Subject: self-driving floor scrubber for our rental fleet

Hello,

We rent cleaning machines to supermarkets, clinics and schools, and want to add a self-driving floor scrubber. It wets the floor, scrubs it with disc brushes and picks the water up again. Our customers' staff are untrained and in a hurry, so the machines get rammed, snagged and left dirty. We would take 2,000 a year for at least five years.

It should scrub a path of at least 400 mm and clean 1,000 m² an hour, for three hours of everyday cleaning on one charge and one filling. It carries 30 l of clean water and has room for 24 l of dirty. Between areas it should travel at 1 m/s. Fully loaded, it must climb 10 % ramps.

It has to drive through 800 mm doorways and turn round in a 1.2 m aisle. Please stay under 1.2 m tall and 165 kg empty.

Our docks charge 24 V machines at 30 A, and a machine should be full in two and a half hours. The two contacts are at 58 mm centres, 296 mm above the floor, with the water coupling midway between them. The dock's head reaches out 150 mm over free floor. Filling must protect the mains to EN 1717. The motors together may draw 1,200 W at most.

It works among people and near open stairs. It must stop when it touches someone, and before an edge. A 600 N shove on its flank mustn't bend what carries the covers. A snagged machine should come free without broken parts. Staff must be able to change brushes without tools and reach into both tanks to wipe them.

We aim to pay no more than 9,000 euros each. I assume you weld, machine and assemble yourselves, and can call on the usual outside firms for castings, forgings, plastics, rubber, sheet, tube, springs, electronics and finishing.

Regards,
Head of fleet purchasing

---

## What the doorway, aisle and ramp ask

An 800 mm doorway leaves room for a 700 mm squeegee with 50 mm to spare each side. The aisle limits the distance from the turning point to the furthest corner to 600 mm.

For mass I take 148 kg empty. With both tanks full that is 202 kg. On a 10 % ramp it needs 202 × 9.81 × 0.0995 = 197 N, plus 40 N rolling drag (2 % assumed).

Three hours is 180 minutes, so 30 l used once gives only 0.17 l/min. I assume that two discs want about 0.5 l/min, so the water must be cleaned and used again.

## Laying it out around the turning circle

| Choice | Taken | Rejected, and why |
|---|---|---|
| Scrubbing | two 228 mm discs side by side, turning opposite ways | one 400 mm disc: 172 mm longer, so the turning circle grows from 1.02 to 1.36 m |
| Drive | two driven wheels, front castor | driven, steered front wheel: with only the dirty tank full it carries about 15 % of 1,690 N, so 250 N × 0.4 grip = 100 N, and the ramp then needs 200 N |
| Dirty tank | rotationally moulded, 8 mm wall | blow moulded, 4 mm: an eighth of the stiffness against suction |
| Frame | laser-cut plates, tabbed and welded | pressed or cast frame: large dies to pay for from 2,000 a year |

Brushes and squeegee hang under an 8 mm main plate. Battery and electronics stand on it, under a shelf at 404 mm that roofs them. The tanks stand on the shelf, clean in front and dirty behind, each with its own mouth under the lid.

## Wheels that climb without rearing

| Axis | Needs | Has |
|---|---|---|
| Each wheel | 237 N × 0.1 m / 2 = 11.9 N m; 12.9 while gaining speed at 0.1 m/s² | 14 N m rated, 35 peak |
| Each brush | 122 N × 0.35 × 0.095 m = 4.1 N m | 4.5 N m rated; friction is assumed, so motor heat is to be tested |
| Deck lift | 155 N | 750 N |
| Squeegee lift | about 50 N | 750 N |

At 120 rpm the 200 mm wheels give 1.26 m/s. Each runs on two 6005 bearings centred under its tyre, on a fixed hollow spindle. Half the full weight, 990 N at 33 mm, bends the 30/17 mm spindle with 14 MPa. The gearmotor's shaft passes through the spindle and drives the wheel through six rubber bushes, so wheel load doesn't bend it.

With only the dirty tank full, I estimate the centre of mass 58 mm ahead of the axle and 345 mm high. A 10 % ramp uses up 34 mm of that lead, and gaining speed at 0.6 m/s² another 21 mm. The castor would barely touch. A tilt sensor therefore cuts uphill acceleration to 0.1 m/s², which costs 4 mm. Two rollers, 19 mm over the floor behind the axle, catch the machine if a pull makes it rear.

## Brushes that untrained staff can change

The deck hangs on four equal links, so the discs stay level. Its weight gives 155 N; a spring on the actuator's rod adds 90 N (4.3 N/mm × 21 mm). The actuator uses 32 of its 40 mm, which leaves 8 mm for bristle wear.

Each side skirt is a door on a cranked 16 mm pin, held shut by a 40 N magnet. The brush is pushed off its magnets, drops 20 mm clear of a 14 mm centring cone, and slides out along the floor.

A 600 N shove low on the door, 50 mm over the floor, acts 134 mm below the crank's foot: 600 × 134 / 402 = 200 MPa. Pushed lengthwise, twist raises that to about 230 MPa, close to where S235 yields, so the crank is S355. A welded stay backs the door's other end.

## A squeegee that follows, and lets go

The squeegee swings 25 degrees each way on an upright pin, and rolls 2 degrees. Springs draw it straight as it lifts, and two ramps then hold it within about 1.5 degrees. Two hand knobs clamp it in slots open to the rear, so a snag pulls it out whole. Two screws then free both blades.

## Water and suction

Dirty water passes a mesh bag, a strainer, a pump and two cartridge filters back to the clean tank. At 0.5 l/min, 90 l are laid in three hours; with 85 % picked up (assumed), 13.5 l are lost.

A blocked hose puts 0.12 bar on the dirty tank. Its walls are crowned all round; I estimate that they draw in 5 mm. A float ball shuts the suction pipe before water reaches the motor. The dock's water falls 25 mm through air above the overflow.

## Pieces, materials, processes

| Pieces | Material | Process, and what it asks |
|---|---|---|
| Frame, deck, carriage, links | S235 | laser-cut, some bent; tabs place most welded plates |
| Crank and foot | S355 | bent bar and laser-cut plate, welded, zinc plated |
| Posts, handle | S235 tube | sawn; bent |
| Wheels, squeegee beam | A380 | die-cast; draft, even walls |
| Spindle, drive cap | C45 | turned; laser-cut and broached |
| Brush hubs and cones | 6061-T6 | turned, hubs also milled |
| Swing pin; rocker | stainless 303; S235 | turned; sawn and drilled |
| Springs | stainless 304 | coiled |
| Camera bracket | 5052-H32 | laser-cut, bent |
| Covers, lid, squeegee core | ABS; rear cover PP | injection moulded; 10,000 sets carry the moulds, which form bosses and laps |
| Tanks | HDPE | rotationally moulded; blind pockets for inserts |
| Tank covers | PC | injection moulded |
| Tyres, blades; tank boots | NR; EPDM | tyres and boots pressed, blades die-cut |
| Tank gaskets | foam | die-cut |
| Control board | FR4 | soldered, varnished |

Gearmotors, actuators, pumps, filters, battery, sensors and screen are catalogue parts, which serves the price.

## Power, cables and stopping

The battery holds 24 V × 60 Ah = 1,440 Wh. I estimate 460 W in everyday cleaning and 730 W at full suction and pressure. The drivers may share 1,080 W, which is 40 A on a full battery; the model still allows 50 A.

Most cables pass plates in snap bushings. The lid's leads rise through an upstand in the rim's floor, so small spills stay out. Suction runs in a 38 mm hose, clean water in 8 × 11 mm tube.

The stop button drops the main contactor, and the spring brakes close. Rubber safety edges stop brushes and forward drive without the computer. Two sensors watch the floor about 620 mm ahead of the castor, and six more look straight down. Travel must be held to 1 m/s, to 0.5 m/s while the tilt sensor finds the nose down, and to 0.1 m/s in reverse; the model has only the last, and only after a touch.

## Building and servicing it

The frame is welded and coated first. Pumps, drivers, castor and bumper follow, then the tanks, fitted out on the bench. Vacuum motor, battery, lifts, wheels, deck and doors come next, and the covers after them. Computer and board then go in through an opening behind the front panel, whose pegs pull out of rubber grommets, and come out the same way. Rim, handle, lid and squeegee finish it.

## Check against the brief

| Target | Verdict |
|---|---|
| 400 mm path | 460 mm over both discs; the 4 mm strip between them to be tested |
| 1,000 m²/h | 1,325 at 0.8 m/s before overlap and turns; to be tested |
| Three hours a charge | 3.1 h on estimated loads, 2 h at full power; to be tested. 1,440 − 3 × 460 = 60 Wh leaves 4 % for ageing, so it needs a battery of about 70 Ah, which leaves 18 % |
| One filling for three hours | to be tested |
| 30 l clean, 24 l dirty | met: clean about 0.09 m² × 0.374 m, less 4 l of filters, = 30 l; dirty about 0.077 m² × 0.389 m, less 1 l of pipes, = 29 l where the ball shuts |
| 1 m/s travel | met on the level: the motors give 1.26 m/s, and the stairs cap it at 1 m/s; down ramps it goes at 0.5 m/s |
| 10 % ramp, full | met on torque for a short climb: 12.9 N m of 35 peak; the 14 rated leave 8 % on an assumed drag, so heat on long ramps and castor load are to be tested |
| 800 mm door, 1.2 m aisle | met: 700 mm wide, 1.02 m circle |
| 1.2 m tall, 165 kg | met: 1.07 m, 148 kg |
| Dock | met: contacts at 58 mm centres, 296 mm high, coupling midway; the squeegee sticks out 94 mm beyond them, of 150 free |
| Charge in 2.5 h | 60 Ah / 30 A = 2 h, or 2.3 h with 70 Ah, plus tapering; to be tested |
| EN 1717 | air gap of 25 mm provided; whether the overflow's 5 mm bores pass the refill valve's 2.5 l/min without flooding it must be worked out, then tested |
| Motors 1,200 W | missed as modelled: two 20 W pumps and two 40 W lifts take 120 W, so the drivers may share 1,200 − 120 = 1,080 W, or 40 A at the 27 V of a full battery; the 50 A now set is 1,350 W, and misses by up to 270 W, so it must be cut to 40 A |
| Stop on touch | missed at full speed: from 1 m/s it runs on up to 420 mm, 476 with full tanks, so it must slow down near people; the rear has no safety edge. A safety-rated laser scanner must bring it down to a speed, still to be worked out, from which it stops within the rubber edge's give; its room over the bumper, where a 50 mm lidar head sits now, is to be checked. In reverse the machine is to crawl, at 0.1 m/s, but the squeegee, which then leads, must carry a further edge that drops the main contactor and unplugs in a snag; its lead, plug and relay have to be designed |
| Stop before stairs | to be tested; with full tanks the stair sensors would leave only some 20 mm in hand at 1.26 m/s, so travel must be capped at 1 m/s: it then stops within 600 / 1.26 = 476 mm on the level, 144 short of the edge. Down a 10 % ramp the wheels' rated 280 N and 40 N of drag, less 197 N, slow 202 kg at only 0.61 m/s². From 0.5 m/s, the cap there, it stops within 205 mm, plus 40 for a delay of 0.08 s: 375 short of the edge. The top of a ramp needs a test of its own: the sensors must see the floor fall away, and slow the machine before it tips |
| 600 N shove | crank, stay and cover lugs met: of 235 MPa, the stay's tab sees 600 × 142 / 576 = 148, a lug's 600 × 18 / 72 = 150; the crank's foot comes closest to yielding, so foot, welds and ABS skin are to be tested |
| Snag | to be tested, once the pull that frees hand-tight knobs is worked out: the wheels give 280 N, 700 at peak |
| Brushes without tools, tanks by hand | brushes met; the mouths leave 265 × 123 mm for an arm, and its reach into the corners is to be tested |
| 2,000 a year | not shown: 2,000 / 250 days = 8 a day suits the processes chosen, but hours of welding and assembly must be worked out |
| 9,000 euros | not costed, and the safety-rated scanner comes on top; the laser-cut frame, rotational moulds and catalogue drives serve it |

Weak spots still open:
- The discs stand 4 mm apart, and the bristles must spread over that strip; if they don't, the outer tufts need more splay.
- The squeegee has its full float only when it runs straight. Swung far, it can rise just 5 mm, and at full roll it passes a side cover with about 2 mm to spare. The feet of the two centring ramps, which stop its rise, and the covers' arches must both be cut higher, and turns at the foot of a slope worked out.
Open points, not yet in the model that follows:
- Protecting people ahead of and behind the machine: holds up release.
- The 40 A and speed limits: likewise.
- The 70 Ah battery: its room on the main plate is to be checked.

design.py (build123d, millimetres) builds the pieces and their assembly, and ends with product, the parts list, where each made piece names the folder of its shop programs. Its other words: bodies: what moves as one, the first standing still; joins: how the copies of a body hold; joints: a tree, each at 0 in the pose drawn; stops: copies that meet at the end of a range; loops: pins that close a linkage; rolls: how it runs on the floor; springs: their two ends; cables: drawn only; order: each copy with the way it comes from, and how far; show: about six seconds of the product at work; along: threaded on before the wire is fixed; carries: the load of its use; yearly: how many are made in a year; spec: the ratings, loads, sizes and flows of such a product; drives: what moves each axis; tools: tool points with their payload. Part 1 of 6:

FILE: design.py
"""Autonomous floor scrubber with two disc brushes. It drives toward -y; +x is its left side."""
import functools
import math
from collections import namedtuple

from build123d import *


# ---- Skin ----
WALL = 3.0  # all moulded covers
SEAM = 0.5  # half the gap between two covers
LAP, LAP_WALL, TONGUE_IN, SHELL_TONGUE = 8, 1.4, 1.6, 5  # each cover laps over a tongue of the next, which lies so far in
CREASE = 0.035  # both halves of the hull lean in from the crease at y = 0; the silver shell is parted there for its moulds
HULL = [(194, 328, 372, 313), (570, 298, 335, 297), (944, 252, 258, 264)]  # z, half width, front, rear
HULL_REAR_FULLNESS = 2.24
HULL_FOOT, HULL_TOP = 194, 1060
SWOOSH = [(-203, 170), (-176, 271), (-146, 353), (-109, 437), (-62, 518), (2, 604), (68, 683), (121, 739), (165, 774), (220, 806), (310, 838)]  # y, z of the silver shell's lower edge
SWOOSH_BEVEL, JOGGLE = (30, 1.2), (WALL + 0.2, 5)  # width and depth of the bevel along that edge; both faces of the side cover's tongue under it lie so far in
RIM_Z, RIM_SLOPE = 952, 17.7  # top of the rim on the axis, degrees
RIM_EDGE, RIM_WIDTH, RIM_DEPTH = 4, 13, 20  # rim and camera pod are two mouldings
RIDGE, RIDGE_GAP, RIDGE_END = (1, 2, 2.5), 30, 190  # round the lid's foot: clearance, width and height; it is open in front, and ends at that y
RIM_DRAIN, RIM_SPIGOT, GUTTER_HOSE, CHIMNEY, CHIMNEY_Y = (0, -270), (10, 20, 7), 14, (34, 16, 8), 211  # the rim's floor drains by a 10 x 14 hose, and the lid's cables rise through an upstand
PANEL_TOP, PANEL_HALF, PANEL_CORNER, PANEL_BEVEL = 585, (100, 141), 24, 20  # half width at the top and at the foot
PANEL_DEPTH = (12, 4)
PANEL_LEDGE, PANEL_WINDOW = 9, (23, 192)  # the service opening's sill and head, up the bulkhead
PANEL_PEGS, GROMMET = [(62, 218), (86, 545)], (7.6, 12, 17, 2)  # x, z of the pegs; bore, groove, flange and its thickness
POD_OUTLINE = [(0, 749), (35, 750), (58, 755), (78, 768), (99, 796), (117, 827), (133, 855), (152, 873), (175, 890)]  # x, z
POD_FRONT = [(735, -299, 28), (815, -318, 50), (895, -337, 57)]  # z, y, degrees the cheeks are swept back
POD_CORNER, POD_TOP = 22, 39  # corner radius, degrees the top leans
POD_CHIN = (13, 2.2)  # width and depth of the bevel in the shell under it
POD_HALF, POD_TAPER = 66, 0.24  # its face at the brow, and how that narrows downward
POD_WINDOW, POD_LENS_Z, LENS_D = (88, 28, 787, 8, 14), 762, 11  # width, height, z, depth, and how much narrower its foot is
BASE_FOOT, BASE_TOP = 42, 192
BASE = [  # half width, front, fullness, z at the side, the corner and the front
    (318, 276, 2.45, (192, 192, 192)), (319, 278, 2.45, (131, 150, 151)), (323, 381, 2.1, (129, 147, 147)),
    (328, 421, 2.48, (110, 121, 105)), (331, 429, 2.48, (66, 66, 66)), (333, 431, 2.48, (63, 63, 63)), (334, 432, 2.48, (30, 30, 30))]
BASE_SEAM, DOOR_GAP = ((224, -227), (291, -258)), 4  # between bumper and skirt, in plan
SKIRT_END = [(-24, 200), (-20, 124), (2, 102), (38, 102), (40, 20)]  # y, z
EDGE_OUT, EDGE_LIP, EDGE_TOP = 11, 2.5, 62  # the rubber safety edge, and its thin ends
EDGE_LEADS = [(0, -431, 48), (316, -185, 48)]
SONAR, SONAR_DEEP, SONAR_HOLE = (68, 22), 7, 14
BUMPER_FLANGE = [(202, -229), (184, -232), (178, -218), (150, -218), (62, -240), (58, -271)]  # inner edge of the flange that bears on the main plate
SKIRT_FLANGE, DOOR_TOP = [(250, -175), (276, -110), (280, -40), (290, -30)], BASE_TOP - 1
DOOR_AXIS, DOOR_BOSS, DOOR_OPENS = (284, -214), (21, 78), 86.8  # each skirt is a door to its brush; diameter and foot of its boss
CRANK_D, CRANK_R, CRANK_AT, CRANK_Z = 16, 24, (193, -214), (191, 166, 75, 112)  # the bent pin that it hangs on: top, knee, centre of the lower bend, tip
CRANK_FOOT, FOOT_SCREWS = [(185, -229), (207, -229), (207, -204), (219, -172), (219, -136), (197, -136), (178, -184), (178, -213)], [(209, -170), (209, -147)]  # it is welded to the pin
CATCH, CATCH_X, CATCH_AT, CATCH_SCREWS, STRIKER = (32, 24, 12), 323.2, (-67, 78), [(-26, 0), (-14, 0)], (14, 24, 1.5)  # its face; y, z
FLARE = [(212, 0), (200, 0.38), (186, 0.76), (168, 0.96), (146, 1)]  # z, and how far the rear has swollen
FLARE_REAR, FLARE_FULLNESS = 342, 2.9
REAR_SEAM = 165  # x of the seams between side covers and rear cover
ARCH = [(60, 42), (130, 48), (165, 58), (234, 58), (244, 66), (250, 104), (308, 178), (400, 178)]  # y, z of the lower edge, under which the squeegee swings and rolls
LATCH_POCKET = (44, 81, (40, 44), 9)  # y, z, size, depth
HOSE_D, HOSE_LOW, HOSE_HIGH = 36, (303, -17, 277), (282, 107, 501)
RECESS = [(-85, 192), (-58, 280), (-16, 378), (32, 456), (84, 526), (132, 574), (166, 548), (133, 488), (92, 420), (49, 346), (4, 262), (-21, 192)]  # y, z round the drain hose
HOSE_WINDOW = [(-70, 211), (-19, 211), (-3, 254), (-11, 274), (-52, 274)]
VENT_AT, VENT_SLOT, VENT_STEP, VENT_SLOTS, VENT_SLANT = (77, 292), (42, 1.8), (1.7, 3.4), 12, 2

LID_AT, LID_SLOPE = (0, 0, 1016.5), 13.3  # middle of its top face
LID = [(0, 188, 220, 217), (-13, 208, 238, 230), (-118, 225, 268, 238)]  # height, half width, front, rear
LID_Y, LID_FULLNESS = -2, 2.1
SCREEN, SCREEN_Y, BEZEL, BEZEL_HIGH = (232, 150), 0, 16, 5
EYE, EYE_Y, EYE_DEEP = (92, 58), -146, 14  # the well of the upward camera
EYE_GLASS = (60, 28)
STOP_Y, STOP_HOLE, STOP_HEAD, STOP_RING, STOP_WELL = 152, 22.5, (42, 19), 74, (48, 8)
GRIP, GRIP_CORNERS, GRIP_Z, GRIP_DEEP, GRIP_STEP = (106, 50), (10, 22), -55, 46, (5, 8)  # the pocket is a moulding of its own
HOOD = (160, 252, -25, -39)  # width, rear, top and lower edge of the hood over the hinge's arms; the knuckle lies bare behind it
HANDLE_D, HANDLE_WALL, HANDLE_AT, HANDLE_SLOPE = 30, 2, (0, 310, 993), 18
HANDLE = [(120, 18, 100), (54, 141, 45), (10, 0, 0)]  # from the middle outward: straight, then degrees and radius of a bend

RIM_PLANE = Plane((0, 0, RIM_Z)).rotated((RIM_SLOPE, 0, 0))
LID_PLANE = Plane(LID_AT).rotated((LID_SLOPE, 0, 0))
HANDLE_PLANE = Plane(HANDLE_AT).rotated((HANDLE_SLOPE, 0, 0))
X, Y, Z = Vector(1, 0, 0), Vector(0, 1, 0), Vector(0, 0, 1)
FRONT_TILT = 10  # degrees by which the moulds of front shell and pod open upward
FRONT_PULL = (-Y).rotate(Axis.X, -FRONT_TILT)
STEPS = 16  # points on half an outline


def both(points):
    """Points of the left side, and their twins on the right."""
    return [(s * p[0], *p[1:]) for s in (1, -1) for p in points]


def closed(half):
    """An outline from its left half."""
    return [*half, *[(-x, y) for x, y in half[::-1] if x]]


def pattern(width, height, at=(0, 0)):
    return [(at[0] + i * width / 2, at[1] + j * height / 2) for i in (1, -1) for j in (1, -1)]


def circle_of(count, diameter, first=0.0):
    turns = [math.radians(first + 360 * k / count) for k in range(count)]
    return [(diameter / 2 * math.cos(t), diameter / 2 * math.sin(t)) for t in turns]


# ---- Frame: laser-cut plates and two posts, tabbed together and welded ----
PLATE, SHEET, BEND_R = 8, 6, 8
TAB, TAB_HIGH, SLOT_PLAY = 24, 5, 0.3
DECK_FLOOR = BASE_TOP + PLATE  # top of the main plate
MAIN_OUTLINE = [(70, -347), (140, -320), (205, -272), (258, -210), (292, -135), (292, -108), (272, -98), (272, -12), (232, 2), (232, 118), (282, 128), (262, 185), (210, 252), (150, 284), (70, 300)]
MOTOR_OPENING = (324, 122, -142)  # width, length, y
HOSE_OPENING = [(-58, 132), (96, 132), (96, 208), (36, 208), (36, 284), (-36, 284), (-36, 208), (-58, 208)]
SHELF_Z = 404
SHELF_TOP = SHELF_Z + SHEET
SHELF_OUTLINE = [(60, -326), (150, -298), (225, -228), (264, -120), (264, 70), (240, 160), (184, 248), (90, 268)]  # it roofs the electronics
POST, POST_AT = (25, 2.5), (65, 234.5)
POST_FRONT, POST_REAR = POST_AT[1] - POST[0] / 2, POST_AT[1] + POST[0] / 2
BULKHEAD = Plane((0, -254, DECK_FLOOR), x_dir=X, z_dir=FRONT_PULL)
BULKHEAD_WIDTH, BULKHEAD_TABS = 372, (30, 135)
BULKHEAD_HIGH = (SHELF_Z - DECK_FLOOR - SHEET * FRONT_PULL.Z) / -FRONT_PULL.Y
SIDE_WALL_X, SIDE_WALL_REAR, WALL_TABS = 168, -68, (-190, -95)
CHEEK_X, CHEEK_TABS = 214, (-25, 95)
CHEEK = [(-55, BASE_TOP), (-55, 104), (26, 50), (108, 50), (186, 28), (211, 28), (211, 62), (122, 150), (122, BASE_TOP)]
HANGER_TAB = 136
NOSE_WIDTH, NOSE_FRONT, NOSE_WEB, NOSE_WINGS, NOSE_TABS = 100, -388, -260, (176, 24), (30, -30)
BUMPER_STAY = (-358, 25, 36)  # y, diameter, height: it carries a foot set on the bumper
SKIRT_STAY, SKIRT_STAY_Y, SKIRT_STAY_TAB = [(226, BASE_TOP), (226, 130), (286, 66), (321, 66), (321, 92), (268, BASE_TOP)], -55, 247
LUG, LUG_HOLE, LUG_TAB = (24, 32), 18, 12
HANDLE_PLATE_Z = (912, 980)
CABLE_HOLE, HARNESS_HOLE, DRIVER_HOLE, JIG_HOLE = 24, 34, 14, 8
MAIN_CABLES = [*both([(41, 110)]), (0, -230)]
SHELF_CABLES = [(0, 240)]
BULKHEAD_CABLES = [(-140, 170), (-140, 110), (-14, 28), (60, 28), (120, 28)]
WALL_CABLE = (-224, 240)

SIDE_SEATS = [(262, -173, DECK_FLOOR + LUG_HOLE), (190, 245, DECK_FLOOR + LUG_HOLE), (256, 44, SHELF_Z - LUG_HOLE), (180, 228, SHELF_Z - LUG_HOLE)]
TOP_SEAT, STAY_HIGH = (176, 196, 740), 30  # on the stay across the posts
REAR_COVER_SEATS = [(p, Y) for p in both([(110, 283, DECK_FLOOR + LUG_HOLE), (POST_AT[0], POST_REAR, 760)])]
REAR_SHELL_SEATS = [(p, Y) for p in both([(POST_AT[0], POST_REAR, z) for z in (865, 945)])]
SHELL_SEATS = [(p, -Y) for p in both([(102, -322, DECK_FLOOR + LUG_HOLE), (100, -303, SHELF_TOP + LUG_HOLE)])]  # behind the front panel
BUMPER_SCREWS = both([(88, -250), (168, -230)])
RIM_SEAT, RIM_RIBS = -30, (1, 3, 5, 11, 13, 15, 17, 19, 29, 31)  # the ribs stand at these points of the rim's outline
POST_TOP = RIM_Z + (RIM_SEAT - SHEET - RIM_PLANE.z_dir.Y * POST_AT[1]) / RIM_PLANE.z_dir.Z
CAP_SCREWS_RIM = both([(POST_AT[0], RIM_PLANE.to_local_coords(Vector(*POST_AT, POST_TOP)).Y)])  # into the posts' caps
BRACKET_SCREWS_RIM = both([(45, -258)])  # into the camera bracket, which so ties the top of the front shell to the frame
RIM_SCREWS = CAP_SCREWS_RIM + BRACKET_SCREWS_RIM
CAMERA_PLANE = Plane((0, -272, 780), x_dir=X, z_dir=FRONT_PULL)
POST_CAP = (23, 24)
CAMERA_SHEET, CAMERA_EARS, CAMERA_TONGUE, CAMERA_FLANGE = 2, [(48, -62), (64, -62), (64, 8), (98, 30), (98, 52)], (90, 38), (116, 10)  # width of tongue and flange, and their reach past the depth camera and the screws
CLINCH = (5.4, 0.9, 7.9, 2)  # M4: shank and body
CAMERA_SCREWS = [(56, -54), (-56, -54), (89, 42), (-89, 42)]  # into the shell, and into the pod
DEPTH_CAMERA, LENS_DROP = (90, 25, 40), POD_LENS_Z - POD_WINDOW[2]
DEPTH_SCREWS, COLOUR_SCREWS = both([(22.5, 0)]), both([(12, LENS_DROP)])
SCREEN_SCREWS, SCREEN_SEAT = pattern(290, 100, (0, SCREEN_Y)), -16
EYE_SCREWS, EYE_SEAT = both([(58, EYE_Y)]), -24
LINER_Z, LINER_SCREWS, LINER_SEAT, LINER_CABLE = -10, both([(84, -172), (168, -20), (122, 132)]), -40, (0, 196)
HINGE_X, HINGE_AT, HINGE_PITCH, HINGE_LEAF, HINGE_PLATE, LID_OPENS = 37, (263, -34), 22, 63, 6, 85
HINGE_SCREWS = both([(HINGE_X + s * HINGE_PITCH / 2, HINGE_AT[0] - HINGE_LEAF) for s in (1, -1)])
LEAF_BACK = 123  # from the axis to a second row of screws, which takes the hinge's torque as 70 N each
LEAF_SCREWS = HINGE_SCREWS + [(x, HINGE_AT[0] - LEAF_BACK) for x, _ in HINGE_SCREWS[::2]]
HINGE_AXIS = LID_PLANE.from_local_coords((0, *HINGE_AT))
HANDLE_BOLTS, SPACER = both([(40, 930), (40, 962)]), (16, 22)
BRACKET_WIDTH, BRACKET_SHEET, BRACKET_Y, BRACKET_Z, BRACKET_HINGE_Z = 136, 4, POST_REAR + SPACER[1], (915, 1019, 1030), 1023
MODE_BUTTON, MODE_CABLE = (292, 946), (0, 946, 14)  # y, z of the mode and power buttons; x, z and size of the hole for their cables
DOCK, DOCK_Z, DOCK_FACE = (96, 76), 296, 312
RELEASE_D, RELEASE_Z, RELEASE_FACE, RELEASE_PULL = 40, 372, 304, 20  # the knob that frees both brakes

# ---- Traction ----
AXLE = (67, 100)  # y, z
WHEEL_D, RIM_D, WHEEL_X, WHEEL_WIDTH = 200, 176, 240, 50
HUB_D, HUB_LENGTH, HUB_SHOULDER = 60, 44, (41, 37)  # the shoulder's bore, and where it starts
BEARING = (25, 47, 12)  # 6005-2RS
HUB_BORE = BEARING[1] - 0.02  # N7, as the outer rings turn under the load
HUB_GROOVE = (49.5, 1.85)  # DIN 472, 47 x 1.75
CAP_SEAL = (44, 56, 3)  # a foam ring closes the gap between hub and drive cap
SPINDLE_X = CHEEK_X + PLATE
SPINDLE = [(50, 7.5), (90, 10), (30, 21), (25, 28)]  # pilot, flange, seal land, bearing seat
SPINDLE_BORE, SPINDLE_GROOVE = 17, (23.9, 1.3)  # DIN 471, 25 x 1.2
REGISTER = (40, 5)  # H8: the gearmotor's pilot sits in the spindle itself
SHAFT_D, KEY = 16, 5  # DIN 6885
SPINDLE_SCREWS, CAP_SCREWS, CAP, CAP_GAP, CAP_BUSH = circle_of(4, 72, 45), circle_of(6, 74), (104, 12), 2, 16  # rubber bushes let the cap follow the shaft
CASTOR_Y, CASTOR_HIGH, CASTOR_D, CASTOR_TRAIL, CASTOR_SCREWS = -352, 100, 75, 25, pattern(76, 48)
TIP_ROLLER, TIP_AXLE = (50, 19.5, 12), (195, 44)  # 19 mm over the floor: they clear the foot of an 8 degree ramp, and catch the machine if it rears

# ---- Brush deck and squeegee lift: each hangs on four equal links, raised for travel ----
LINK, LINK_WIDTH, LINK_Z, BUSH, BUSH_FLANGE = 130, 22, (122, 158), (8, 10), (15, 1)
LINK_GAP = 11  # between the two faces that a link lies between
SHOULDER_SCREWS = {8: (6, 11, 13, 5.5, 4), 12: (10, 16, 18, 9, 6)}  # ISO 7379: thread and its length, head and its height, key
PIVOT_SCREW, CAP_SCREW, ROCKER_SCREW, TIP_SCREW = (8, 10), (8, 16), (8, 20), (12, 20)  # shoulder and its length
DECK_RAISED, SQUEEGEE_RAISED = 20, 26
LIFT, FLOAT = (40, 60), (20, 70)  # deck, squeegee: each lower pin rides in a slot of its rod; the squeegee so follows a ramp 39 up and 31 down
DECK_PIVOT_Y, SQUEEGEE_PIVOT_Y, HANGER_X = -35, 122, 104
BRUSH_D, BRUSH_AT, BRISTLES, BRUSH_DISC, BRUSH_BORE = 228, (116, -140), 26, 14, 40
BRUSH_HUB, HUB_PINS, HUB_MAGNETS = (90, 16), circle_of(3, 68, 90), circle_of(3, 64, 30)
HUB_CONE, CONE_BORE = (BRUSH_BORE - 0.4, 22, 14), (11, 11)  # it finds the brush's bore before the pins meet the disc: root, tip, height; the screw's counterbore
BRUSH_RING = (46, 84, 2)
GUTTER, GUTTER_HOLES = (52, 70, 74, 8), (12, 8)  # radii of its inner wall, of its lip and of its outer corner, and its depth; the holes lie in that corner, where the spin drives the water
BRUSH_TOP = DECK_RAISED + BRISTLES + BRUSH_DISC
DECK_Z = BRUSH_TOP + BRUSH_HUB[1] + 8
DECK_WIDTH, DECK_Y = 2 * (CHEEK_X - LINK_GAP), (-216, -64)
MOTOR_SCREWS, MOTOR_PILOT = circle_of(4, 80, 45), 50
GUARD_SCREWS, GUARD_R, GUARD_HIGH, GUARD_HOLE = both([(50, -198), (50, -82)]), 121, 38, 104
GUARD_NOTCH = (70, 32)  # the notch through which a thumb pushes the brush off its magnets
NOZZLES, SPOUT = both([(116, -76)]), (0, -94)
CLEVIS, CLEVIS_SHEET, CLEVIS_PIN, PIN_D = (34, 30), 3, 20, 8
ACTUATORS = [(0, BRUSH_AT[1]), (52, 170)]  # deck, squeegee
ACTUATOR_BODY, ROD_D, EYE_WIDTH = 165, 20, CLEVIS[0] - 2 * CLEVIS_SHEET - 1
LIFT_LUG, LUG_PIN, LUG_TOP = (36, 28), 36, 48  # its width, and that of its tab
SPRING_WIRE, SPRING_D, SPRING_COILS, SPRING_FREE, SPRING_FITTED = 2.8, 33, 4.5, 55, 46  # 4.3 N/mm
SPRING_SEAT, COLLAR = (44, 2), (40, 15)
DECK_PRESSED, BLADE_FOLD = 12, 3  # at work the spring adds 90 N to the deck's 155, and the blades fold until the rollers bear

# ---- Squeegee ----
BEAM_HALF, BEAM_FRONT, BEAM_REAR, BEAM_HIGH, BLADE_OUT = 326, (302, 354), (324, 408), 33, 14  # y of each face at the ends and in the middle
BLADE, BLADE_HALF = 3, 350
BEAM_Z = SQUEEGEE_RAISED + BLADE_OUT
BEAM_TOP = BEAM_Z + BEAM_HIGH
CARRIER_TOP = BEAM_TOP + SHEET
PORT_Y, PORT = 381, (38, 32, 26)  # for a 38 mm hose
KNOBS, KNOB_SLOT, KNOB_WASHER, CORE_HALF = both([(70, 378)]), 16, (8.4, 30, 2), 290
CORE_SCREWS = both([(150, 366)])
HOOK, HOOK_GRIP, HOOKS = (20, 3.4), 0.15, [70 * k - 245 for k in range(8)]  # the slots of the blades are stretched over them, by so much all round
NOTCHES, NOTCH, NOTCH_STEP = 8, (5, 8), 3.4  # in the front blade
SWING_Y, SWING, SWING_NECK, BUFFER, BUFFER_LEVER = 230, 25, 32, (20, 15), 60
SWING_BUSH, THRUST, SWING_FLOAT = (20, 23), (56, 1.5), 0.7  # the end float takes up the plate's tolerance and its coat
CARRIER_OUTLINE = [(SWING_NECK, 316), (74, 288), (116, 252), (146, 252), (146, 290), (96, 368), (96, 406)]
ROCKER, ROLL_Z, ROLL = (40, 52), 124, 2  # the swing pin's block rocks so many degrees on two rod ends, whose nuts set the blades' pitch
ROCKER_Z, ROCKER_THREAD = CARRIER_TOP + THRUST[1] + SWING_FLOAT, 28
ROD_END, ROCKER_SPACER = (24, 12, 42, 25), 7.5  # M8: head, ball's width, length and thread
ROD_END_GAP = (ROCKER_SPACER + ROCKER_SCREW[1] - ROD_END[1]) / 2  # each ball has end float between its spacer and the screw's head
ROD_ENDS = [(0, SWING_Y + s * (ROCKER[0] / 2 + ROD_END_GAP + ROD_END[1] / 2)) for s in (1, -1)]
CARRIAGE_Z, CARRIAGE_WIDTH, CARRIAGE_Y = 87, 2 * (HANGER_X - LINK_GAP), (144, 286)
ROLLERS, ROLLER_D, ROLLER_TRAIL = both([(108, 305)]), 32, 12
BUFFERS = both([tuple(Vector(SWING_NECK + BUFFER[0] / 2, BUFFER_LEVER).rotate(Axis.Z, -SWING) + Y * SWING_Y)[:2]])
# Two springs draw the squeegee straight as its blades unload; two ramps then take its pegs, and hold it within 1.5 degrees while it is raised
GUIDE_PEGS, RAMP_X, RAMP_TAB = both([(130, 268)]), 128, 229
RAMP = [(210, BASE_TOP), (192, 84), (192, 70), (225, 70), (255, 94), (255, 108), (243, 114), (243, BASE_TOP)]  # y, z
ANCHORS, ANCHOR_D, ANCHOR_GROOVE, CENTRING_Z = (both([(68, 218)]), both([(60, 330)])), 8, (5, 2.4), 63  # on the carriage, and on the carrier
CENTRING_WIRE, CENTRING_D, CENTRING_COILS, CENTRING_FREE = 1.6, 16, 28, 72  # 0.7 N/mm
CENTRING_FITTED = round(math.dist(ANCHORS[0][0], ANCHORS[1][0]) - ANCHOR_D, 1)

# ---- Tanks: clean water in front, dirty water behind, each open under the lid ----
Tank = namedtuple("Tank", "y half front rear fullness mouth wall")  # sizes at the foot and at the top; y of the mouth, in the rim's plane
CLEAN_TANK = Tank(-85, (238, 228), (220, 143), (65, 56), (2.3, 4), -139, 6)
RECOVERY_TANK = Tank(75, (240, 230), (89, 80), (139, 129), (2.1, 2.4), 90, 8)  # crowned all round against the suction: 0.12 bar draws it in 5 mm, at 4 MPa
TANK_TOP, TANK_CORNER = -46, 12  # their tops lie so far under the rim's
CLEAN_FLOOR, DIRTY_FLOOR = SHELF_TOP + CLEAN_TANK.wall, SHELF_TOP + RECOVERY_TANK.wall
TANK_INSERT, INSERT_POCKET = (10, 12.5), 14  # M5, under an unbroken wall; the suction pulls each with 180 N. It is melted into a moulded blind pocket instead of being moulded in
MOUTH, GASKET, GASKET_SQUEEZED = (270, 128), (11, 8), 5.6  # the suction draws the cover down so far
BOOT_WALL, BOOT_SPIGOT, BOOT_SEAT, BOOT_LIP = 2.5, 12, 16, (4, 4.5)  # a rubber funnel joins each mouth to the rim's floor, whose hole is so much wider; its lip is a dam
BIG_PORT, SMALL_PORT, BARB = 42, 22, (8, 16, 5)  # threads of the tank fittings; every barb takes the same 8 x 11 tube: diameter, length, bore
BIG_CLEAR, SMALL_CLEAR = 66, 42  # the shelf clears their nuts
INLET, AIR_PIPE, DRAIN, DIRTY_STRAINER, DIRTY_FLOAT = (0, 162), (-110, 146), (180, 80), (105, 108), (150, 144)
SUMP = (78, 16, 90)  # round the drain: diameter, depth, hole in the shelf
FILTERS, CLEAN_STRAINER, FILLER, FILTER_ELBOW, CLEAN_FLOAT, OVERFLOW = both([(72, -112)]), (141, -127), (-141, -127), (141, -181), (-141, -181), (0, -82)
CLEAN_PORTS, DIRTY_PORTS = [*FILTERS, CLEAN_STRAINER, FILLER, FILTER_ELBOW, CLEAN_FLOAT, OVERFLOW], [DIRTY_STRAINER, DIRTY_FLOAT]
CLEAN_SCREWS, RECOVERY_SCREWS = both([(150, -90), (70, -192)]), [*both([(110, 34)]), (80, 166), (-48, 176)]
OVERFLOW_Z, AIR_GAP = 805, 25  # 30 l stand 15 mm under the overflow, and the filler ends so far over it (EN 1717)
CROOK, INLET_HIGH, INLET_TURN, AIR_SEAT, AIR_TURN = 76, 438, -25, 404, -122  # both pipes turn down at their tops
BALL, BALL_RISE, PIPE = 44, 40, (38, 32)

# ---- Bought units on the frame ----
BATTERY, BATTERY_Y, BATTERY_SCREWS = (316, 140, 170), 6, pattern(292, 28, (0, -6))  # it is screwed from below, and slides out to the right once the fuse block is off
PUMPS, PUMP_SCREWS = [(146, 172), (204, 160)], [(0, 32), (0, -32)]
VALVES, VALVE_SCREWS, VALVE_PORTS = both([(60, -218)]), [(14, 0), (-14, 0)], (-19, 19, 32)
BLOCK_HIGH, BLOCK_SCREWS, BLOCK_STUDS = 34, [(0, 14), (0, -14)], [(x, y) for y in (44, 22, 0, -22, -44) for x in (11, -11)]
CONTACTOR, FUSE, FUSE_BLOCK = (-215, 145), (-132, 246), (-196, 0)
LIDAR_Y, LIDAR_HEAD, LIDAR_SCREWS = -305, (50, 160), [(40, 0), (-40, 0)]
DROP_SENSOR, FRONT_DROPS, WHEEL_DROPS = (18, 32), both([(76, -377)]), both([(236, 196), (260, -90)])  # they watch the floor ahead of the castor, and behind and ahead of each tyre
AHEAD, AHEAD_AT, AHEAD_AIM, AHEAD_SCREWS = (44, 22, 12), (150, -282), (15, 15), both([(16, 0)])  # two more look through the lidar's slot, so many degrees down and outward
GUTTER_SPOUT = (240, -140)  # the rim's drain ends over the floor here, ahead of the squeegee
EXHAUST, SILENCER = (-182, 204), (50, 176, 305)  # diameter, foot, head
VACUUM_TOP, VACUUM_EARS, EAR, VACUUM_SEAL = SHELF_Z - 20, circle_of(3, 160, 90), 10, 22  # the foam is squeezed to 16 under the air pipe's nut
UNIT, UNIT_SCREWS, UNIT_AT = (132, 84, 28), pattern(120, 64), [(-141, 254), (-141, 350)]
# Computer, relay and board stand behind the service opening, and come straight out through it.
COMPUTER, COMPUTER_AT, COMPUTER_SCREWS, COMPUTER_PORTS = (68, 120, 48), (-77, 88), pattern(44, 110), (22, 11)  # x of its row of sockets, and their pitch
EDGE_RELAY, EDGE_RELAY_AT, EDGE_RELAY_SCREWS = (46, 30, 34), (-77, 170), both([(28, 0)])
BOARD, BOARD_AT, STANDOFF, BOARD_ROOM = (140, 120, 1.6), (35, 117), 10, 35
BOARD_CORNERS, BOARD_MIDDLES = pattern(130, 110), [(0, 55), (0, -55)]
BOARD_SCREWS = BOARD_CORNERS + BOARD_MIDDLES
SOCKETS = {  # on the control board
    "Supply": (-63, 20), "Switched supply": (-63, -22), "CAN computer": (60, 17), "CAN drivers": (60, 3), "Actuator 1": (-43, -50), "Actuator 2": (-17, -50),
    **{name: (10.5 + 11 * k, -50) for k, name in enumerate(("Dosing pump", "Recycling pump", "Dosing valve", "Refill valve", "Contactor"))},
    **{name: (x, 52) for name, x in zip(("Mode", "Float1", "Float2", "Sonar1", "Sonar2", "Drop1", "Drop2", "Drop3"), (-51, -38, -25, -12, 12, 25, 38, 51))},
    **{name: (x, 34) for name, x in zip(("Drop5", "Drop6", "Ahead1", "Ahead2"), (-25, -12, 12, 25))},
    "Drop4": (60, 33), "Stop": (24, -13), "Brake release": (42, -13), "Edge relay": (58, -13)}


# ---- Shapes that many pieces share ----

# A moulded cover: its outer body, the room inside it, the part of the wall that is kept, and the windows in that.
Cover = namedtuple("Cover", "outer room keep windows", defaults=(None, ()))


def oval(z, half, front, rear, fullness=(2, 2), lean=0.0, y=0.0):
    """Points round an outline in plan, from the left side over the rear. z is one height, or those at side, corner and end."""
    side, corner, end = z if isinstance(z, tuple) else (z, z, z)
    points = []
    for k in range(2 * STEPS):
        t = math.pi * k / STEPS
        c, s = math.cos(t), math.sin(t)
        length, n = (rear, fullness[1]) if s > 0 else (front, fullness[0])
        r = (abs(c) ** n + abs(s) ** n) ** (-1 / n)
        high = (side + end) / 4 + corner / 2 + (side - end) / 2 * math.cos(2 * t) + ((side + end) / 4 - corner / 2) * math.cos(4 * t)
        points.append(Vector(half * c * r * (1 - lean * abs(s * r)), y + length * s * r, high))
    return points


def ring(points):
    """A closed outline of two smooth halves."""
    half = len(points) // 2
    return Wire([Edge.make_spline(p, parameters=list(range(half + 1))) for p in (points[: half + 1], points[half:] + points[:1])])


def inset(rings, wall):
    """Outlines, listed from the foot upward, of the face that lies a wall inside them; the ends stay in their planes."""
    moved = []
    for i, points in enumerate(rings):
        row = []
        for k, p in enumerate(points):
            along = points[(k + 1) % len(points)] - points[k - 1]
            normals = [along.cross(rings[j + 1][k] - rings[j][k]).normalized() for j in (i - 1, i) if 0 <= j < len(rings) - 1]
            if len(normals) == 1:
                flat = (points[1] - points[0]).cross(points[len(points) // 3] - points[0])
                out = along.cross(flat).normalized()
                row.append(p - out * (wall / out.dot(normals[0])))
            else:
                row.append(p - (normals[0] + normals[1]) * (wall / (1 + normals[0].dot(normals[1]))))
        moved.append(row)
    return moved


def lofted(rings, creases=None, outline=ring):
    """A solid through outlines: smooth between the creases, which are all outlines if none are named."""
    wires = [outline(r) for r in rings]
    stops = range(len(wires)) if creases is None else [0, *creases, len(wires) - 1]
    faces = [f for a, b in zip(stops, stops[1:]) for f in Shell.make_loft(wires[a : b + 1], b == a + 1).faces()]
    solid = Solid(Shell([Face(wires[0]), *faces, Face(wires[-1])])).fix()
    return solid if solid.volume > 0 else Solid(solid.wrapped.Complemented())


def raised(points, by):
    return [p + Z * by for p in points]


def block(xs, ys, zs):
    return Solid.make_box(*(abs(b - a) for a, b in (xs, ys, zs)), Plane((min(xs), min(ys), min(zs))))


def peg(at, way, d, length, draft=0.0):
    """A round body from a point along a way; with draft it widens as it goes."""
    plane = Plane(at, z_dir=way)
    if not draft:
        return Solid.make_cylinder(d / 2, length, plane)
    return Solid.make_cone(d / 2, d / 2 + length * math.tan(math.radians(draft)), length, plane)


def rounded(width, height, radius, z=0.0, at=(0, 0), narrower=0.0):
    """A rectangle with round corners at height z; its foot may be narrower, and have a radius of its own."""
    face = Face(Wire.make_polygon([(s * (width - narrower * (t < 0)) / 2, t * height / 2) for s, t in ((-1, -1), (1, -1), (1, 1), (-1, 1))]))
    top, foot = radius if isinstance(radius, tuple) else (radius, radius)
    face = face.fillet_2d(top, face.vertices().group_by(Axis.Y)[-1])
    return face.fillet_2d(foot, face.vertices().group_by(Axis.Y)[0]).outer_wire().moved(Location((*at, z)))


def pocket(plane, size, radius, heights, flare, grow=0.0, narrower=0.0):
    """A body of round-cornered section between two heights over a plane: of that size at 0, it flares upward."""
    more = [grow + h * math.tan(math.radians(flare)) for h in heights]
    radii = radius if isinstance(radius, tuple) else (radius, radius)
    sections = [rounded(size[0] + 2 * m, size[1] + 2 * m, tuple(max(r + m, 0.8) for r in radii), h, narrower=narrower) for h, m in zip(heights, more)]
    return Plane(plane.location if isinstance(plane, Plane) else plane) * Solid.make_loft(sections, True)


def prism(plane, runs, start, end):
    """An outline in a plane, drawn out between two heights. Each run of points is a smooth curve; straight lines join the runs."""
    runs = [[Vector(*p) for p in run] for run in runs]
    edges = []
    for run, following in zip(runs, runs[1:] + runs[:1]):
        if len(run) > 1:
            edges.append(Edge.make_spline(run))
        edges.append(Edge.make_line(run[-1], following[0]))
    return plane.offset(start) * Solid.extrude(Face(Wire(edges)), Z * (end - start))


def corners(points):
    return [[p] for p in points]


def beside(points, by):
    """A run of points in a plane, moved to its left."""
    run = [Vector(*p) for p in points]
    ways = [(run[min(k + 1, len(run) - 1)] - run[max(k - 1, 0)]).normalized() for k in range(len(run))]
    return [(p.X - w.Y * by, p.Y + w.X * by) for p, w in zip(run, ways)]


def below(plane, height=0.0):
    return plane * block((-900, 900), (-900, 900), (-1500, height))


def above(plane, height=0.0):
    return plane * block((-400, 400), (-400, 400), (height, 400))


def facing(point, way):
    """The place of a part whose own z points that way."""
    way = Vector(way)
    return Plane(point, x_dir=Y if abs(way.X) > 0.9 else X - way * way.X, z_dir=way).location


def boss(at, way):
    """A cored boss for a 4.2 tapping screw, from its end to the wall."""
    return peg(at, way, 8, 48, 0.6) - peg(Vector(at) - Vector(way), way, 3.6, 52, -0.5)


def rib(start, end, high=48):
    """A drafted rib, from its free edge up to the wall."""
    along = Vector(end) - Vector(start)
    plane = Plane(Vector(start) + along / 2, x_dir=along, z_dir=Z)
    return Solid.make_loft([Wire.make_rect(along.length + more, 1.8 + more, plane.offset(h)) for more, h in ((0, 0), (0.9, high))], True)


def with_wells(cover, seats, bore=12, hole=6.5, flare=0.6, pull=None):
    """Sinks a well into a cover for each screw that is driven from outside; a seat is a point on the frame and the way out."""
    seats = [(Vector(at), Vector(way)) for at, way in seats]
    outer = cover.outer - [peg(at + way * WALL, way, bore, 80, flare) for at, way in seats]
    room = cover.room - [peg(at, way, bore + 5, 80, flare) for at, way in seats]
    return Cover(outer, room, cover.keep, [*cover.windows, *(peg(at + way * WALL / 2 - (pull or way) * WALL, pull or way, hole, 2 * WALL) for at, way in seats)])


def channel(width, height, thickness, radius):
    """The section of a bent U, standing on its web."""
    with BuildSketch() as section:
        Rectangle(width, height, align=(Align.CENTER, Align.MIN))
        fillet(section.vertices().group_by(Axis.Y)[0], radius + thickness)
        with Locations((0, thickness)):
            RectangleRounded(width - 2 * thickness, 3 * height, radius, align=(Align.CENTER, Align.MIN), mode=Mode.SUBTRACT)
    return section.sketch


def turned(profile):
    """A body of revolution about z, from points (radius, z)."""
    with BuildPart() as part:
        with BuildSketch(Plane.XZ):
            Polygon(*profile, align=None)
        revolve(axis=Axis.Z)
    return part.part


def stepped(steps, start=0.0, bore=0.0):
    """A body of revolution from (diameter, length) steps along z."""
    profile, z = [(bore / 2, start)], start
    for d, length in steps:
        profile += [(d / 2, z), (d / 2, z + length)]
        z += length
    return turned([*profile, (bore / 2, z)])


def hexagon(flats, high, bore=0.0, start=0.0):
    with BuildPart() as part:
        with BuildSketch(Plane.XY.offset(start)):
            RegularPolygon(flats / 2, 6, major_radius=False)
            if bore:
                Circle(bore / 2, mode=Mode.SUBTRACT)
        extrude(amount=high)
    return part.part


def shelled(cover):
    """The wall between a cover's outer body and its room, trimmed."""
    with BuildPart() as part:
        add(cover.outer)
        add(cover.room, mode=Mode.SUBTRACT)
        if cover.keep:
            add(cover.keep, mode=Mode.INTERSECT)
        for window in cover.windows:
            add(window, mode=Mode.SUBTRACT)
    return part.part


def with_flat(cover, way, deep):
    """Takes so much off a cover where it stands out furthest, as a seat for the gate"""
    box = shelled(cover).bounding_box()
    most = max(box.min.dot(way), box.max.dot(way))
    return cover._replace(outer=cover.outer - Plane(way * (most - deep), z_dir=way) * block((-1200, 1200), (-1200, 1200), (0, 100)))


def mirrored(cover):
    flip = lambda shape: shape and shape.mirror(Plane.YZ)
    return Cover(flip(cover.outer), flip(cover.room), flip(cover.keep), [flip(w) for w in cover.windows])


# ---- Hull ----

def hull_ring(z, less=0.0):
    shares = [math.prod((z - b[0]) / (a[0] - b[0]) for b in HULL if b is not a) for a in HULL]
    half, front, rear = (sum(s * row[i] for s, row in zip(shares, HULL)) - less for i in (1, 2, 3))
    return oval(z, half, front, rear, (2, HULL_REAR_FULLNESS), CREASE)


def hull_front(x, z):
    """y of the hull's front face."""
    points = hull_ring(z)
    half, front, y = points[0].X, -points[3 * STEPS // 2].Y, 0.9
    for _ in range(4):
        y = math.sqrt(1 - (x / half / (1 - CREASE * y)) ** 2)
    return -front * y


def hull_rings(foot):
    return [hull_ring(foot + (HULL_TOP - foot) * k / 4) for k in range(5)]


@functools.cache
def hull(wall=0.0):
    rings = hull_rings(HULL_FOOT - 30)
    return lofted(inset(rings, wall) if wall else rings, [])


@functools.cache
def flared_hull(wall=0.0):
    """The hull with the base that swells out behind the wheels."""
    def swollen(z, share):
        plain = hull_ring(max(z, FLARE[-1][0]))
        full = oval(z, plain[0].X, -plain[3 * STEPS // 2].Y, FLARE_REAR, (2, FLARE_FULLNESS))
        return [Vector(p.X + (f.X - p.X) * share * (f.Y > 0), p.Y + (f.Y - p.Y) * share * (f.Y > 0), z) for p, f in zip(plain, full)]
    rings = [swollen(BASE_FOOT - 30, 1), *(swollen(*row) for row in FLARE[:0:-1]), *hull_rings(FLARE[0][0])]
    return lofted(inset(rings, wall) if wall else rings, [1, len(FLARE)])


def above_swoosh(gap):
    return prism(Plane.YZ, [beside(SWOOSH, gap), [(SWOOSH[-1][0], 1100)], [(-450, 1100)], [(-450, SWOOSH[0][1])]], -400, 400)


def hull_side(y, z, front):
    """A point of the hull's left side, on its front or its rear half; each is carried on past the crease."""
    points = hull_ring(z)
    share, n = (y / points[3 * STEPS // 2].Y, 2) if front else (y / points[STEPS // 2].Y, HULL_REAR_FULLNESS)
    return Vector(points[0].X * (1 - CREASE * share) * (1 - abs(share) ** n) ** (1 / n), y, z)


def swoosh_bevels(front):
    """The flat along the silver shell's lower edge, on both sides; it runs out on the rear shell."""
    (width, deep), over = SWOOSH_BEVEL, 3
    shares = dict.fromkeys(range(7), 1) if front else {4: 1, 5: 1, 6: 1, 7: 0.6, 8: -1.5}
    rings = []
    for k, share in shares.items():
        inner, edge = (hull_side(*beside(SWOOSH, by)[k], front) for by in (width, 0))
        out = Vector(edge.X, edge.Y, 0).normalized()
        along = edge - out * deep * share - inner
        rings.append([inner - along * 0.3, inner + along * (1 + over / width), edge + out * 9])
    bevel = lofted(rings, [], Wire.make_polygon)
    return [bevel, bevel.mirror(Plane.YZ)]


def panel_edge(out, deep=None, y=None):
    """Points round the front panel's outline, so far outside it and so many panel depths under the hull's face (or at y)."""
    top, foot = PANEL_TOP + out, HULL_FOOT - 50
    spread = (PANEL_HALF[1] - PANEL_HALF[0]) / (PANEL_TOP - HULL_FOOT)
    half = lambda z: PANEL_HALF[0] + out + (PANEL_TOP - z) * spread
    radius = PANEL_CORNER + out
    centre = (half(top - radius) - radius, top - radius)
    side = [(half(z), z) for z in (foot + (centre[1] - foot) * k / 4 for k in range(5))]
    turn = [(centre[0] + radius * math.cos(t), centre[1] + radius * math.sin(t)) for t in (math.radians(22.5 * k) for k in range(5))]
    across = [(centre[0] * k / 2, top) for k in (2, 1, 0, -1, -2)]
    runs = [side, turn, across, [(-x, z) for x, z in turn[::-1]], [(-x, z) for x, z in side[::-1]]]
    return [[Vector(x, y if deep is None else hull_front(x, z) + deep * panel_depth(z), z) for x, z in run] for run in runs]


def panel_depth(z):
    return PANEL_DEPTH[0] + (PANEL_DEPTH[1] - PANEL_DEPTH[0]) * (PANEL_TOP - z) / (PANEL_TOP - HULL_FOOT)


def panel_wire(runs):
    return Wire([*(Edge.make_spline(r, parameters=list(range(len(r)))) for r in runs), Edge.make_line(runs[-1][-1], runs[0][0])])


def panel_floor(more):
    return lofted([[p + Y * (panel_depth(z) + more) for p in hull_ring(z)] for z in (120, 280, 460, 640)], [])


def panel_recess():
    """The bevelled recess of the front panel."""
    wide, narrow = PANEL_BEVEL * 1.4, -PANEL_BEVEL * 0.4
    rings = [panel_edge(wide, y=-420), panel_edge(wide, -0.4), panel_edge(narrow, 1.4), panel_edge(narrow, y=-200)]
    return lofted(rings, outline=panel_wire) - panel_floor(0)


def along_pull(point, y):
    return point + FRONT_PULL * ((y - point.Y) / FRONT_PULL.Y)


def panel_prism(out):
    """The panel's outline, so far outside it, drawn out along the mould's pull with draft."""
    return lofted([[[along_pull(p, y) for p in run] for run in panel_edge(out + more, 1)] for more, y in ((1.5, -420), (-1.5, -240))], outline=panel_wire)


def panel_window():
    """The opening behind the panel, through which the electronics are reached."""
    sill, head = PANEL_WINDOW
    plane = BULKHEAD.offset(100)
    half = lambda up: PANEL_HALF[0] - PANEL_LEDGE + (PANEL_TOP - plane.from_local_coords((0, up)).Z) * (PANEL_HALF[1] - PANEL_HALF[0]) / (PANEL_TOP - HULL_FOOT)
    return pocket(plane.location * Pos(0, (sill + head) / 2), (2 * half(head), head - sill), 8, (-40, 50), 1, narrower=2 * (half(head) - half(sill)))


def grommet_seats():
    return [(Vector(x, hull_front(abs(x), z) + panel_depth(z) + 4 * WALL + 1, z), FRONT_PULL) for x, z in both(PANEL_PEGS)]


def pod_opening(gap):
    run = beside([(-x, z) for x, z in POD_OUTLINE[:0:-1]] + POD_OUTLINE, -gap)
    return prism(Plane.XZ, [run, [(run[-1][0], 960)], [(run[0][0], 960)]], 120, 400)

def pod_chin():
    """The bevel under the pod, which runs out at both ends."""
    run = [(-x, z) for x, z in POD_OUTLINE[4:0:-1]] + POD_OUTLINE[:5]
    rings = []
    for inner, outer, share in zip(beside(run, 3), beside(run, -POD_CHIN[0]), (-1, 0.1, 0.9, 1, 1, 1, 0.9, 0.1, -1)):
        spot = lambda p, deep: Vector(p[0], hull_front(*p) + deep, p[1])
        rings.append([spot(outer, -0.8), spot(inner, POD_CHIN[1] * share), spot(inner, -9)])
    return lofted(rings, [], Wire.make_polygon)


@functools.cache
def front_shell():
    recess = panel_recess()
    outer = hull() - recess - pod_chin() - swoosh_bevels(True) - (panel_prism(SEAM) - panel_floor(WALL + 0.1))
    bosses = [boss(CAMERA_PLANE.from_local_coords((*p, 0)), FRONT_PULL) for p in CAMERA_SCREWS[:2]]
    room = hull(WALL) - recess.moved(Pos(0, WALL * 1.1, 0)) - (panel_prism(WALL + SEAM) - panel_floor(2 * WALL + 0.2)) - bosses
    keep = above_swoosh(SEAM / 2) & block((-400, 400), (-450, -SEAM / 2), (HULL_FOOT, 1100))
    cover = Cover(outer & below(RIM_PLANE, -RIM_EDGE), room, keep + shell_tongue(), [pod_opening(SEAM / 2), panel_window()])
    return with_wells(with_wells(cover, grommet_seats(), GROMMET[2] + 2, GROMMET[1]), SHELL_SEATS, hole=7, flare=FRONT_TILT + 1, pull=FRONT_PULL)


def shell_tongue():
    """What the front shell keeps behind its seam, under the rear shell."""
    return hull(TONGUE_IN) & above_swoosh(SWOOSH_BEVEL[0] + 1) & block((-400, 400), (-1, SHELL_TONGUE), (HULL_FOOT, 1100))


def make_front_shell():
    return shelled(front_shell())


@functools.cache
def front_panel():
    """It lies on the shell's ledge, and is pulled off by its lower edge; four pegs stick in rubber grommets."""
    pegs = [boss(at - way * (GROMMET[3] + 3), way) for at, way in grommet_seats()]
    return Cover(panel_floor(0), panel_floor(WALL) - pegs, panel_prism(-SEAM) & block((-200, 200), (-450, 0), (HULL_FOOT, 700)))


def make_front_panel():
    return shelled(front_panel())


@functools.cache
def rear_shell():
    keep = block((-400, 400), (SEAM / 2, 400), (HULL_FOOT, 1100)) & below(RIM_PLANE, -RIM_EDGE)
    windows = [peg((x, 200, z), Y, d, 100) for x, z, d in (*((*p, SPACER[0] + 2) for p in HANDLE_BOLTS), MODE_CABLE)]
    outer = (hull() & above_swoosh(SEAM / 2)) - swoosh_bevels(False) + (hull(TONGUE_IN) & above_swoosh(-LAP) & block((-400, 400), (2 * LAP, 400), (HULL_FOOT, 1100)))
    room = hull(WALL) + (hull(LAP_WALL) & above_swoosh(SWOOSH_BEVEL[0]) & block((-400, 400), (-LAP, SHELL_TONGUE + SEAM), (HULL_FOOT, 1100)))
    return with_flat(with_wells(Cover(outer, room, keep, windows), REAR_SHELL_SEATS), Y, 0.3)


def make_rear_shell():
    return shelled(rear_shell())


@functools.cache
def rear_rebate():
    """The room that side and rear covers leave for the rear shell's tongue."""
    return flared_hull(LAP_WALL) & above_swoosh(-LAP - SEAM) & block((-400, 400), (LAP, 400), (HULL_FOOT, 1100))


def hose_plane():
    """Along the drain hose: x up its length, z out of the machine's side."""
    along = (Vector(HOSE_HIGH) - Vector(HOSE_LOW)).normalized()
    return Plane(HOSE_LOW, x_dir=along, z_dir=X - along * along.X)


def hose_recess(grow):
    plane = hose_plane().offset(-HOSE_D / 2 - 3 - grow)
    def outline(more, x):
        run = beside(RECESS, more)
        run = [(run[0][0] - 8, BASE_TOP - 22), *run[1:-1], (run[-1][0] - 6, BASE_TOP - 22)]
        return [Vector(x or plane.origin.X - (plane.z_dir.Y * (y - plane.origin.Y) + plane.z_dir.Z * (z - plane.origin.Z)) / plane.z_dir.X, y, z) for y, z in run]
    wire = lambda p: Wire([Edge.make_spline(p[:6], parameters=list(range(6))), Edge.make_line(p[5], p[6]), Edge.make_spline(p[6:], parameters=list(range(6))), Edge.make_line(p[-1], p[0])])
    return lofted([outline(grow - 1.5, 0), outline(grow + 1.5, 360)], outline=wire)


@functools.cache
def side_cover(left):
    under_shell, joggle = (above_swoosh(gap) & block((0, 400), (-400, -2 * LAP), (0, 1100)) for gap in (-SEAM / 2, -WALL))
    outer, room = flared_hull() - (under_shell - flared_hull(JOGGLE[0])), flared_hull(WALL) - (joggle - flared_hull(JOGGLE[1])) + rear_rebate()
    y, z, size, deep = LATCH_POCKET
    floor = Plane((hull_ring(HULL_FOOT)[0].X - deep, y, z), x_dir=Y, z_dir=X)
    outer, room = outer - pocket(floor, (size[0] - 8, size[1] - 8), 4, (0, 20), 24), room - pocket(floor, (size[0] - 8, size[1] - 8), 4, (-WALL, 20), 24, WALL * 1.1)
    windows = [pocket(Plane.YZ.offset(250) * Pos(VENT_AT[0] + k * VENT_STEP[0], VENT_AT[1] + k * VENT_STEP[1]) * Rot(0, 0, VENT_SLANT), VENT_SLOT, 0.8, (0, 100), 0) for k in range(VENT_SLOTS)]
    if left:
        outer, room = outer - hose_recess(0), room - hose_recess(WALL)
        windows.append(prism(Plane.YZ, corners(HOSE_WINDOW), 240, 300))
    lower_edge = [(-260, HULL_FOOT), *[(y + 2 * SEAM, min(z + 2 * SEAM, HULL_FOOT)) for y, z in SKIRT_END[:-1]], (SKIRT_END[-1][0] + 2 * SEAM, BASE_FOOT), *ARCH, (400, 900), (-260, 900)]
    keep = prism(Plane.YZ, corners(lower_edge), REAR_SEAM + SEAM, 400)
    keep -= [above_swoosh(LAP), above_swoosh(-SEAM / 2) & block((0, 400), (-2 * LAP - SEAM, 400), (0, 1100))]
    return with_wells(Cover(outer, room, keep, windows), [(p, X) for p in (*SIDE_SEATS, TOP_SEAT)])


def make_left_cover():
    return shelled(side_cover(True))


def make_right_cover():
    return shelled(mirrored(side_cover(False)))


@functools.cache
def rear_cover():
    keep = block((-REAR_SEAM + SEAM, REAR_SEAM - SEAM), (150, 400), (ARCH[-1][1], 900)) - above_swoosh(-SEAM / 2)
    dock = pocket(Plane((0, 280, DOCK_Z), x_dir=X, z_dir=Y), (DOCK[0] + 2, DOCK[1] + 2), 7, (-10, 50), 1)
    windows = [dock, peg((0, 270, RELEASE_Z), Y, RELEASE_D + 1, 60, 1)]
    return with_flat(with_wells(Cover(flared_hull(), flared_hull(WALL) + rear_rebate(), keep, windows), REAR_COVER_SEATS), Y, 0.5)


def make_rear_cover():
    return shelled(rear_cover())


# ---- Base ----

def base_rings():
    return [oval(z, half, front, 420, (n, 3)) for half, front, n, z in BASE[::-1]]


@functools.cache
def base_body(wall=0.0):
    rings = base_rings()
    if wall:
        rings = inset(rings, wall)
        rings = [raised(rings[0], -5), *rings[1:-1], raised(rings[-1], -wall)]
    return lofted(rings)


def seam_line(gap):
    a, b = (Vector(*p) for p in beside(BASE_SEAM, gap))
    return [tuple(a + (b - a) * t)[:2] for t in (-0.2, 2.5)]


def lead_notch(at, way):
    """Lets the lead of a safety edge in."""
    return Plane(at, x_dir=Z, z_dir=way) * block((-12, 3), (-3, 3), (-16, 16))


def edge_end(gap):
    """Two points of the line along which a safety edge runs out, so far from the seam."""
    a, b = (Vector(*p) for p in beside(BASE_SEAM, gap))
    out = (b - a).normalized()
    way = out + out.rotate(Axis.Z, math.copysign(90, gap)) * 0.9
    return [tuple(b + way * t)[:2] for t in (-25, 60)]


def sonar_plane(side):
    """The floor of a sonar's pocket in the bumper's slope."""
    foot, top = base_rings()[3:5]
    k = 3 * STEPS // 2 + 2 * side
    along = (foot[k + 1] + top[k + 1] - foot[k - 1] - top[k - 1]).normalized()
    out = along.cross(top[k] - foot[k]).normalized()
    return Plane((foot[k] + top[k]) / 2 + along * 4 * side - out * SONAR_DEEP, x_dir=along, z_dir=out)


@functools.cache
def bumper():
    planes = [sonar_plane(s) for s in (1, -1)]
    outer = base_body() - [pocket(p, SONAR, SONAR[1] / 2 - 0.5, (0, 16), 50, 1) for p in planes]
    room = base_body(WALL) - [pocket(p, SONAR, SONAR[1] / 2 - 0.5, (-WALL, 16), 50, 1 + WALL * 1.55) for p in planes]
    inner, far = seam_line(-DOOR_GAP / 2)
    keep = prism(Plane.XY, corners(closed([(far[0], -500), far, inner, *BUMPER_FLANGE])), BASE_FOOT, 300) - lead_notch(EDGE_LEADS[0], -Y)
    return Cover(outer, room, keep, [peg((*p, BASE_TOP - 8), Z, 6.6, 12) for p in BUMPER_SCREWS])


def make_bumper():
    with BuildPart() as part:
        add(shelled(bumper()))
        for side in (1, -1):
            add(peg(sonar_plane(side).origin - sonar_plane(side).z_dir * 6, sonar_plane(side).z_dir, SONAR_HOLE, 8), mode=Mode.SUBTRACT)
    return part.part


def latch_wedge(grow):
    plan = [(300, -130), (324 + grow, -62), (337 + grow, -2), (337 + grow, 60), (300, 60)]
    return lofted([[Vector(x + k, y, z) for x, y in plan] for k, z in ((1.4, BASE_FOOT - 11 + grow * 2), (0, 93 + grow / 2), (-14, 101 + grow / 2))], outline=Wire.make_polygon)


@functools.cache
def skirt():
    """A door: its boss drops over the tip of the crank, and rests on it by a shoulder; a web ties it to the wall. The bore is cored small, and drilled."""
    inner, far = seam_line(DOOR_GAP / 2)
    plan = prism(Plane.XY, corners([far, inner, *SKIRT_FLANGE, (SKIRT_FLANGE[-1][0], 50), (far[0], 50)]), BASE_FOOT, 300)
    keep = plan - lead_notch(EDGE_LEADS[1], X)
    end = prism(Plane.YZ, corners([*SKIRT_END, (70, SKIRT_END[-1][1]), (70, SKIRT_END[0][1])]), 100, 400)
    d, foot = DOOR_BOSS
    axis, out = Vector(*DOOR_AXIS, foot), (Vector(*BASE_SEAM[1]) - Vector(*BASE_SEAM[0])).normalized()
    knuckle = peg(axis, Z, d, 70, 0.6) + rib(axis + Z, axis + Z + out * d, 68) - peg(axis - Z, Z, CRANK_D - 1, 72, -0.6)
    return Cover((base_body() + latch_wedge(0)) & below(Plane.XY, DOOR_TOP), base_body(WALL) + latch_wedge(-WALL) - knuckle, keep, [end])


DOOR_BORE, DOOR_LEAD_IN = CRANK_D + 0.2, CRANK_D + 1.5


def door_bore():
    (r, lead_in), foot, tip = (DOOR_BORE / 2, DOOR_LEAD_IN / 2), DOOR_BOSS[1], CRANK_Z[-1]
    return Pos(DOOR_AXIS) * turned([(0, foot), (lead_in, foot), (r, foot + lead_in - r), (r, tip), (0, tip + 0.6 * r)])


def make_left_skirt():
    with BuildPart() as part:
        add(shelled(skirt()))
        add(door_bore(), mode=Mode.SUBTRACT)
    return part.part


def make_right_skirt():
    return mirror(make_left_skirt(), Plane.YZ)


@functools.cache
def striker_plane(side):
    """On a door's inner face, looking inward."""
    at, normal = max(base_body(WALL).find_intersection_points(Axis((0, *CATCH_AT), X * side)), key=lambda hit: hit[0].X * side)
    return Plane(facing(at - normal * 0.05, -normal))


def crank_path():
    """The centre line of a door's crank, in x and z from its upper end."""
    top, knee, low, tip = CRANK_Z
    reach = math.dist(CRANK_AT, DOOR_AXIS)
    to_centre = Vector(reach - CRANK_R, low - knee)
    slant = math.atan2(to_centre.X, -to_centre.Y) - math.asin(CRANK_R / to_centre.length)
    with BuildLine(Plane.XZ) as path:
        FilletPolyline((0, top), (0, knee), (reach, knee - reach / math.tan(slant)), (reach, tip), radius=CRANK_R)
    return path.wire()


def make_door_crank():
    with BuildPart() as part:
        with BuildSketch(Plane.XY.offset(CRANK_Z[0])):
            Circle(CRANK_D / 2)
        sweep(path=crank_path())
    return part.part


def make_crank_foot():
    """The crank is welded into it in a jig; two screws draw it up against the main plate, and their play sets the door's seam."""
    with BuildPart() as part:
        with BuildSketch() as outline:
            Polygon(*CRANK_FOOT, align=None)
            fillet(outline.vertices(), 10)
            add(holes([CRANK_AT], CRANK_D + SLOT_PLAY) + holes(FOOT_SCREWS, 8), mode=Mode.SUBTRACT)
        extrude(amount=PLATE)
    return part.part


@functools.cache
def edge_band(out=EDGE_OUT):
    half, front, n, _ = BASE[-2]
    rows = [(BASE_FOOT, out - 2), (BASE_FOOT + 3, out), (EDGE_TOP - 6, out), (EDGE_TOP, 3)] if out > EDGE_LIP else [(BASE_FOOT, out), (EDGE_TOP, out - 0.5)]
    return lofted([oval(z, half + more, front + more, 420, (n, 3)) for z, more in rows]) - base_body()


def make_front_edge():
    def ahead_of(inner, far):
        return prism(Plane.XY, corners([far, inner, (-inner[0], inner[1]), (-far[0], far[1]), (-far[0], -500), (far[0], -500)]), 0, 100)
    with BuildPart() as part:
        add(edge_band() & ahead_of(*edge_end(-28)))
        add(edge_band(EDGE_LIP) & ahead_of(*seam_line(-DOOR_GAP / 2 - SEAM)))
    return part.part


def make_left_edge():
    def behind(inner, far):
        return prism(Plane.XY, corners([far, inner, (250, 18), (400, 18)]), 0, 100)
    with BuildPart() as part:
        add(edge_band() & behind(*edge_end(14)))
        add(edge_band(EDGE_LIP) & behind(*seam_line(DOOR_GAP)))
        add(latch_wedge(0), mode=Mode.SUBTRACT)
    return part.part


def make_right_edge():
    return mirror(make_left_edge(), Plane.YZ)
